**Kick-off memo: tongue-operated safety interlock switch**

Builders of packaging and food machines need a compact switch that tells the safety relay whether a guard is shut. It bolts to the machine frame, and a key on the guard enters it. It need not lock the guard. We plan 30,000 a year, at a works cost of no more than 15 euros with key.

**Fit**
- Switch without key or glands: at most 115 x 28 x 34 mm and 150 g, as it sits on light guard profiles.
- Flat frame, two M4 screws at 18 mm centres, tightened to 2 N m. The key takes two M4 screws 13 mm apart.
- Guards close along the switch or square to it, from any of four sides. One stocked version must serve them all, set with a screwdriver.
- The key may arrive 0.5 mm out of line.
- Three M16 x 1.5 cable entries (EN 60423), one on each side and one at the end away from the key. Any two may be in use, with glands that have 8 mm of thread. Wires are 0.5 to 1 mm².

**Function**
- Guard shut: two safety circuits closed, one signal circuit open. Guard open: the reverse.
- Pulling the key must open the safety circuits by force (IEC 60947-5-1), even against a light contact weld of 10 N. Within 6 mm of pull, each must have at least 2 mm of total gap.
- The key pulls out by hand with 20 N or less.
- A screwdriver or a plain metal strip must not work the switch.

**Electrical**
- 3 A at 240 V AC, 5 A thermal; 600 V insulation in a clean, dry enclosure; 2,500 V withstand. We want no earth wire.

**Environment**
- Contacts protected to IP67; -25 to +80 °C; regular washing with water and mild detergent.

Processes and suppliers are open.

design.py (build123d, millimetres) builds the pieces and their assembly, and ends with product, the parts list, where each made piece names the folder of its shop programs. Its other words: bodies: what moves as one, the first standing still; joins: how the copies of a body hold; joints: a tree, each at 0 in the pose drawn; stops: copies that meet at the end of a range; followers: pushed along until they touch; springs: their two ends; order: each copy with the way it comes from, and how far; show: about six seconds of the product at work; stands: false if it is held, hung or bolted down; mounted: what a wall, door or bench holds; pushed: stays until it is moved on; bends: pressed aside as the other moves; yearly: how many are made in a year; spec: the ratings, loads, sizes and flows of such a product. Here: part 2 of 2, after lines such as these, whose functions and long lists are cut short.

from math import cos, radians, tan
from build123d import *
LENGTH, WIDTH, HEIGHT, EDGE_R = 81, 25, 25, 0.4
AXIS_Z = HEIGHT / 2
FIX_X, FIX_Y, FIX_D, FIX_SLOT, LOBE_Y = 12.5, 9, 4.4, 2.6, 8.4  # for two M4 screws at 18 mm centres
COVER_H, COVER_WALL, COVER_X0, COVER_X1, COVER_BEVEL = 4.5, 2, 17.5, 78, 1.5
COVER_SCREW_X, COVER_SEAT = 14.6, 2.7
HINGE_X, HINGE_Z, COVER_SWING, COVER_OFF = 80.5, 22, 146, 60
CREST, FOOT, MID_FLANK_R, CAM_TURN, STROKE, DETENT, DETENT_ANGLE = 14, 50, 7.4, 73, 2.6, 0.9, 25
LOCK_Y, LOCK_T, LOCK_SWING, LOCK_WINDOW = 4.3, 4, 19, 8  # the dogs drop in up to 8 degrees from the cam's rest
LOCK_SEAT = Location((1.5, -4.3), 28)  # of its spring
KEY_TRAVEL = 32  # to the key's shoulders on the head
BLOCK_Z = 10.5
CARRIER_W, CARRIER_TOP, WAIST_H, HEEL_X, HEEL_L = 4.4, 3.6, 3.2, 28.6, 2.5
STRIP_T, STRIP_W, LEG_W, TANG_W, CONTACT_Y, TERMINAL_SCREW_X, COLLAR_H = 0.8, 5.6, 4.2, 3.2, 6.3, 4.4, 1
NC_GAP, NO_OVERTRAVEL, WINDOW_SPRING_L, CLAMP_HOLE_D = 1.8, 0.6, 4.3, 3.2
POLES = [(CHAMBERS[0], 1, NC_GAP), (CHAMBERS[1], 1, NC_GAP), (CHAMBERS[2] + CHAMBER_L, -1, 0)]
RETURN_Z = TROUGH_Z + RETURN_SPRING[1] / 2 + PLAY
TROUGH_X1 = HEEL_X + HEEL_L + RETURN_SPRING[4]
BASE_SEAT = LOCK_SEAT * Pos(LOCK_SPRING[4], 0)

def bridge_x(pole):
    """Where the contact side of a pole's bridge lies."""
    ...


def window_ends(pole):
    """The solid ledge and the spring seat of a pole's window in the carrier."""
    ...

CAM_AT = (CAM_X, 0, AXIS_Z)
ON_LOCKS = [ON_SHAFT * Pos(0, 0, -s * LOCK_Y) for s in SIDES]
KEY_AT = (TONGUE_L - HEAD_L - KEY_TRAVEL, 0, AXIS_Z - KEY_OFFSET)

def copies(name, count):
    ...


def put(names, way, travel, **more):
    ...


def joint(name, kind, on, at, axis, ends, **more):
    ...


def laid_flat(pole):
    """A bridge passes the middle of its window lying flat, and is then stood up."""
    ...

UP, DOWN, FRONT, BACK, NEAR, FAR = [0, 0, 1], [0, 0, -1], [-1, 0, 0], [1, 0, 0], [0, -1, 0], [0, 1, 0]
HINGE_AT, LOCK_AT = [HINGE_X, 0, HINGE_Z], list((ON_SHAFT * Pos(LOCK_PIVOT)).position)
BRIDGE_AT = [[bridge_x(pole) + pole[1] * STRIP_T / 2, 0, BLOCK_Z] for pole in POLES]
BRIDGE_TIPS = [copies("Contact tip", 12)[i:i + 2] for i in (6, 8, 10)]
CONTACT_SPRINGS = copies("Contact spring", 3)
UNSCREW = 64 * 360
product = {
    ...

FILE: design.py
    "bodies": {
        "frame": ["Body-1"],
        "key": ["Key-1"],
        "cam": ["Cam-1"],
        "lock 1": ["Near lock-1"],
        "lock 2": ["Far lock-1"],
        "plunger": ["Plunger-1"],
        "carrier": ["Carrier-1"],
        **{f"bridge {i}": [f"Bridge-{i}", *tips] for i, tips in enumerate(BRIDGE_TIPS, 1)},
        "cover": ["Cover-1", "Gasket-1", "Label-1"],
        "cover screw": ["Cover screw-1"],
    },
    "joins": [
        ["Insert-1", "Body-1", "press"],  # knurled, and set hot
        ["Mounting plate-1", "Body-1", "press"],  # by its barbed tab, until the M4 screws clamp it
        ["Cam support-1", "Head-1", "press"],
        *[[strip, "Block case-1", "press"] for strip in copies("Terminal", 6)],
        ["Block lid-1", "Block case-1", "snap"],
        ["Cover-1", "Body-1", "snap"],  # by its hinge pegs
        ["Label-1", "Cover-1", "glue"],
        ["Gasket-1", "Cover-1", "glue"],
        *[[tip, strip, "stake"] for tip, strip in zip(copies("Contact tip", 6), copies("Terminal", 6))],
        *[[tip, f"Bridge-{i}", "stake"] for i, tips in enumerate(BRIDGE_TIPS, 1) for tip in tips],
    ],
    "joints": [
        # through the end slot; the top slot works alike, and the head screws on in four positions
        joint("key", "slide", "frame", KEY_AT, BACK, [0, KEY_TRAVEL], comes_out=True),
        joint("lock 1", "hinge", "frame", LOCK_AT, NEAR, [0, LOCK_SWING]),
        joint("lock 2", "hinge", "frame", LOCK_AT, NEAR, [0, LOCK_SWING]),
        joint("cam", "hinge", "frame", CAM_AT, NEAR, [0, CAM_TURN]),
        joint("plunger", "slide", "frame", [0, 0, AXIS_Z], FRONT, [-DETENT, STROKE]),
        joint("carrier", "slide", "frame", BRIDGE_AT[1], FRONT, [-DETENT, STROKE]),
        joint("bridge 1", "slide", "carrier", BRIDGE_AT[0], BACK, [0, STROKE - NC_GAP]),
        joint("bridge 2", "slide", "carrier", BRIDGE_AT[1], BACK, [0, STROKE - NC_GAP]),
        joint("bridge 3", "slide", "carrier", BRIDGE_AT[2], FRONT, [-NO_OVERTRAVEL, DETENT]),
        # a gland in the end entry stops it near upright
        joint("cover", "hinge", "frame", HINGE_AT, FAR, [0, COVER_SWING], after={"cover screw": UNSCREW}, holds_by="hand"),
        joint("cover screw", "screw", "frame", [COVER_SCREW_X, 0, HEIGHT], UP, [0, UNSCREW], pitch=0.5, comes_out=True),
    ],
    "stops": [
        {"joint": "key", "at": KEY_TRAVEL, "between": ["Key-1", "Head-1"]},
        {"joint": "cover", "at": 0, "between": ["Cover-1", "Body-1"]},
        {"joint": "cover", "at": COVER_SWING, "between": ["Cover-1", "Body-1"]},
    ],
    "followers": [
        *[{"joint": f"lock {i}", "between": [lock, "Key-1", "Cam-1", "Cam shaft-1"], "toward": -1}
          for i, lock in enumerate(("Near lock-1", "Far lock-1"), 1)],
        {"joint": "cam", "between": ["Cam-1", "Key-1"], "pushed": True},  # the detent turns it the last 2 degrees back
        {"joint": "plunger", "between": ["Plunger-1", "Cam-1"], "toward": 1},
        {"joint": "carrier", "between": ["Carrier-1", "Plunger-1"], "toward": 1},
        *[{"joint": f"bridge {i}", "between": [tips[0], f"Contact tip-{2 * i - 1}"], "toward": -1} for i, tips in enumerate(BRIDGE_TIPS, 1)],
    ],
    "springs": [
        {"copy": "Return spring-1", "from": ["carrier", [HEEL_X + HEEL_L, 0, BLOCK_Z + RETURN_Z]],
         "to": ["frame", [TROUGH_X1, 0, BLOCK_Z + RETURN_Z]]},
        *[{"copy": f"Lock spring-{i}", "from": [f"lock {i}", list((place * LOCK_SEAT).position)],
           "to": ["frame", list((place * BASE_SEAT).position)]} for i, place in enumerate(ON_LOCKS, 1)],
        *[{"copy": copy, "from": [f"bridge {i}", [bridge_x(pole) + pole[1] * STRIP_T, 0, BLOCK_Z]],
           "to": ["carrier", [window_ends(pole)[1], 0, BLOCK_Z]]} for i, (copy, pole) in enumerate(zip(CONTACT_SPRINGS, POLES), 1)],
    ],
    "bends": [["Boot-1", "Plunger-1"]],  # its neck goes with the plunger while its fold rolls
    "order": [
        {"put": ["Body-1"]},
        put(["Insert-1", "Mounting plate-1"], UP, 10),
        *[{"group": f"fixed contact {i + 1}", "steps": [
            {"put": [f"Terminal-{i + 1}"]}, put(f"Contact tip-{i + 1}", [POLES[i // 2][1], 0, 0], 12)]} for i in range(6)],
        *[{"group": f"moving contact {i + 1}", "steps": [
            {"put": [f"Bridge-{i + 1}"]}, put(BRIDGE_TIPS[i], [-POLES[i][1], 0, 0], 6)]} for i in range(3)],
        {"group": "slider", "steps": [
            {"put": ["Carrier-1"]},
            *[put(f"@moving contact {i + 1}", NEAR, 15, turn=laid_flat(pole)) for i, pole in enumerate(POLES)],
            put(CONTACT_SPRINGS, NEAR, 12)]},
        {"group": "contact block", "steps": [
            {"put": ["Block case-1"]},
            put("Return spring-1", UP, 22),
            put("@slider", UP, 22),
            *[put(f"@fixed contact {i + 1}", UP, 18) for i in range(6)],
            put("Block lid-1", UP, 20),
            put(copies("Wire clamp", 6), UP, 10),
            put(copies("Terminal screw", 6), UP, 12)]},
        put("@contact block", UP, 30),
        put("Block screw-1", UP, 30),
        {"group": "head", "steps": [
            {"put": ["Cam-1"]},
            put("Near lock-1", NEAR, 10), put("Far lock-1", FAR, 10),
            put("Cam support-1", DOWN, 25),
            put("Cam shaft-1", NEAR, 25),
            put(copies("Lock spring", 2), [0.47, 0, -0.88], 15),
            put("Head-1", FRONT, 28),
            put("Plunger-1", BACK, 15),
            put("Boot-1", BACK, 20)]},
        put("@head", FRONT, 30),
        put(copies("Head screw", 4), FRONT, 34),
        {"group": "lid", "steps": [{"put": ["Cover-1"]}, put("Gasket-1", DOWN, 10), put("Label-1", UP, 5)]},
        put("@lid", BACK, 12, turn={"at": HINGE_AT, "axis": FAR, "angle": COVER_OFF}),
        put("Cover screw-1", UP, 12),
        put("Key-1", FRONT, 10),
    ],
    "show": [
        {"move": {"key": KEY_TRAVEL - 12}, "seconds": 0.6}, {"move": {"key": KEY_TRAVEL}, "seconds": 2, "steady": True},
        {"move": {"key": KEY_TRAVEL - 12}, "seconds": 2, "steady": True}, {"move": {"key": 0}, "seconds": 0.6},
        {"move": {"cover screw": UNSCREW}, "seconds": 0.5}, {"move": {"cover": 120}, "seconds": 0.7},
        {"move": {"cover": 0}, "seconds": 0.7}, {"move": {"cover screw": 0}, "seconds": 0.5},
    ],
    "stands": False,
    "mounted": ["Body-1", "Key-1"],
    "spec": {
        # 3 A at 240 V, 5 A thermal; double insulated, so it has no earth, and the machine's control circuit carries the fuse
        "volts": 240, "ip": 67, "celsius": [-25, 80], "size": [None, WIDTH, HEIGHT + COVER_H], "grams": 110,
        "mates": [["Body-1", "M16x1.5"], ["Mounting plate-1", f"holes {2 * FIX_Y}"]],
        "work": [{"drive": "key", "by": "hand", "out": "carrier", "travel": STROKE, "newtons": 10}],  # forced opening
    },
}
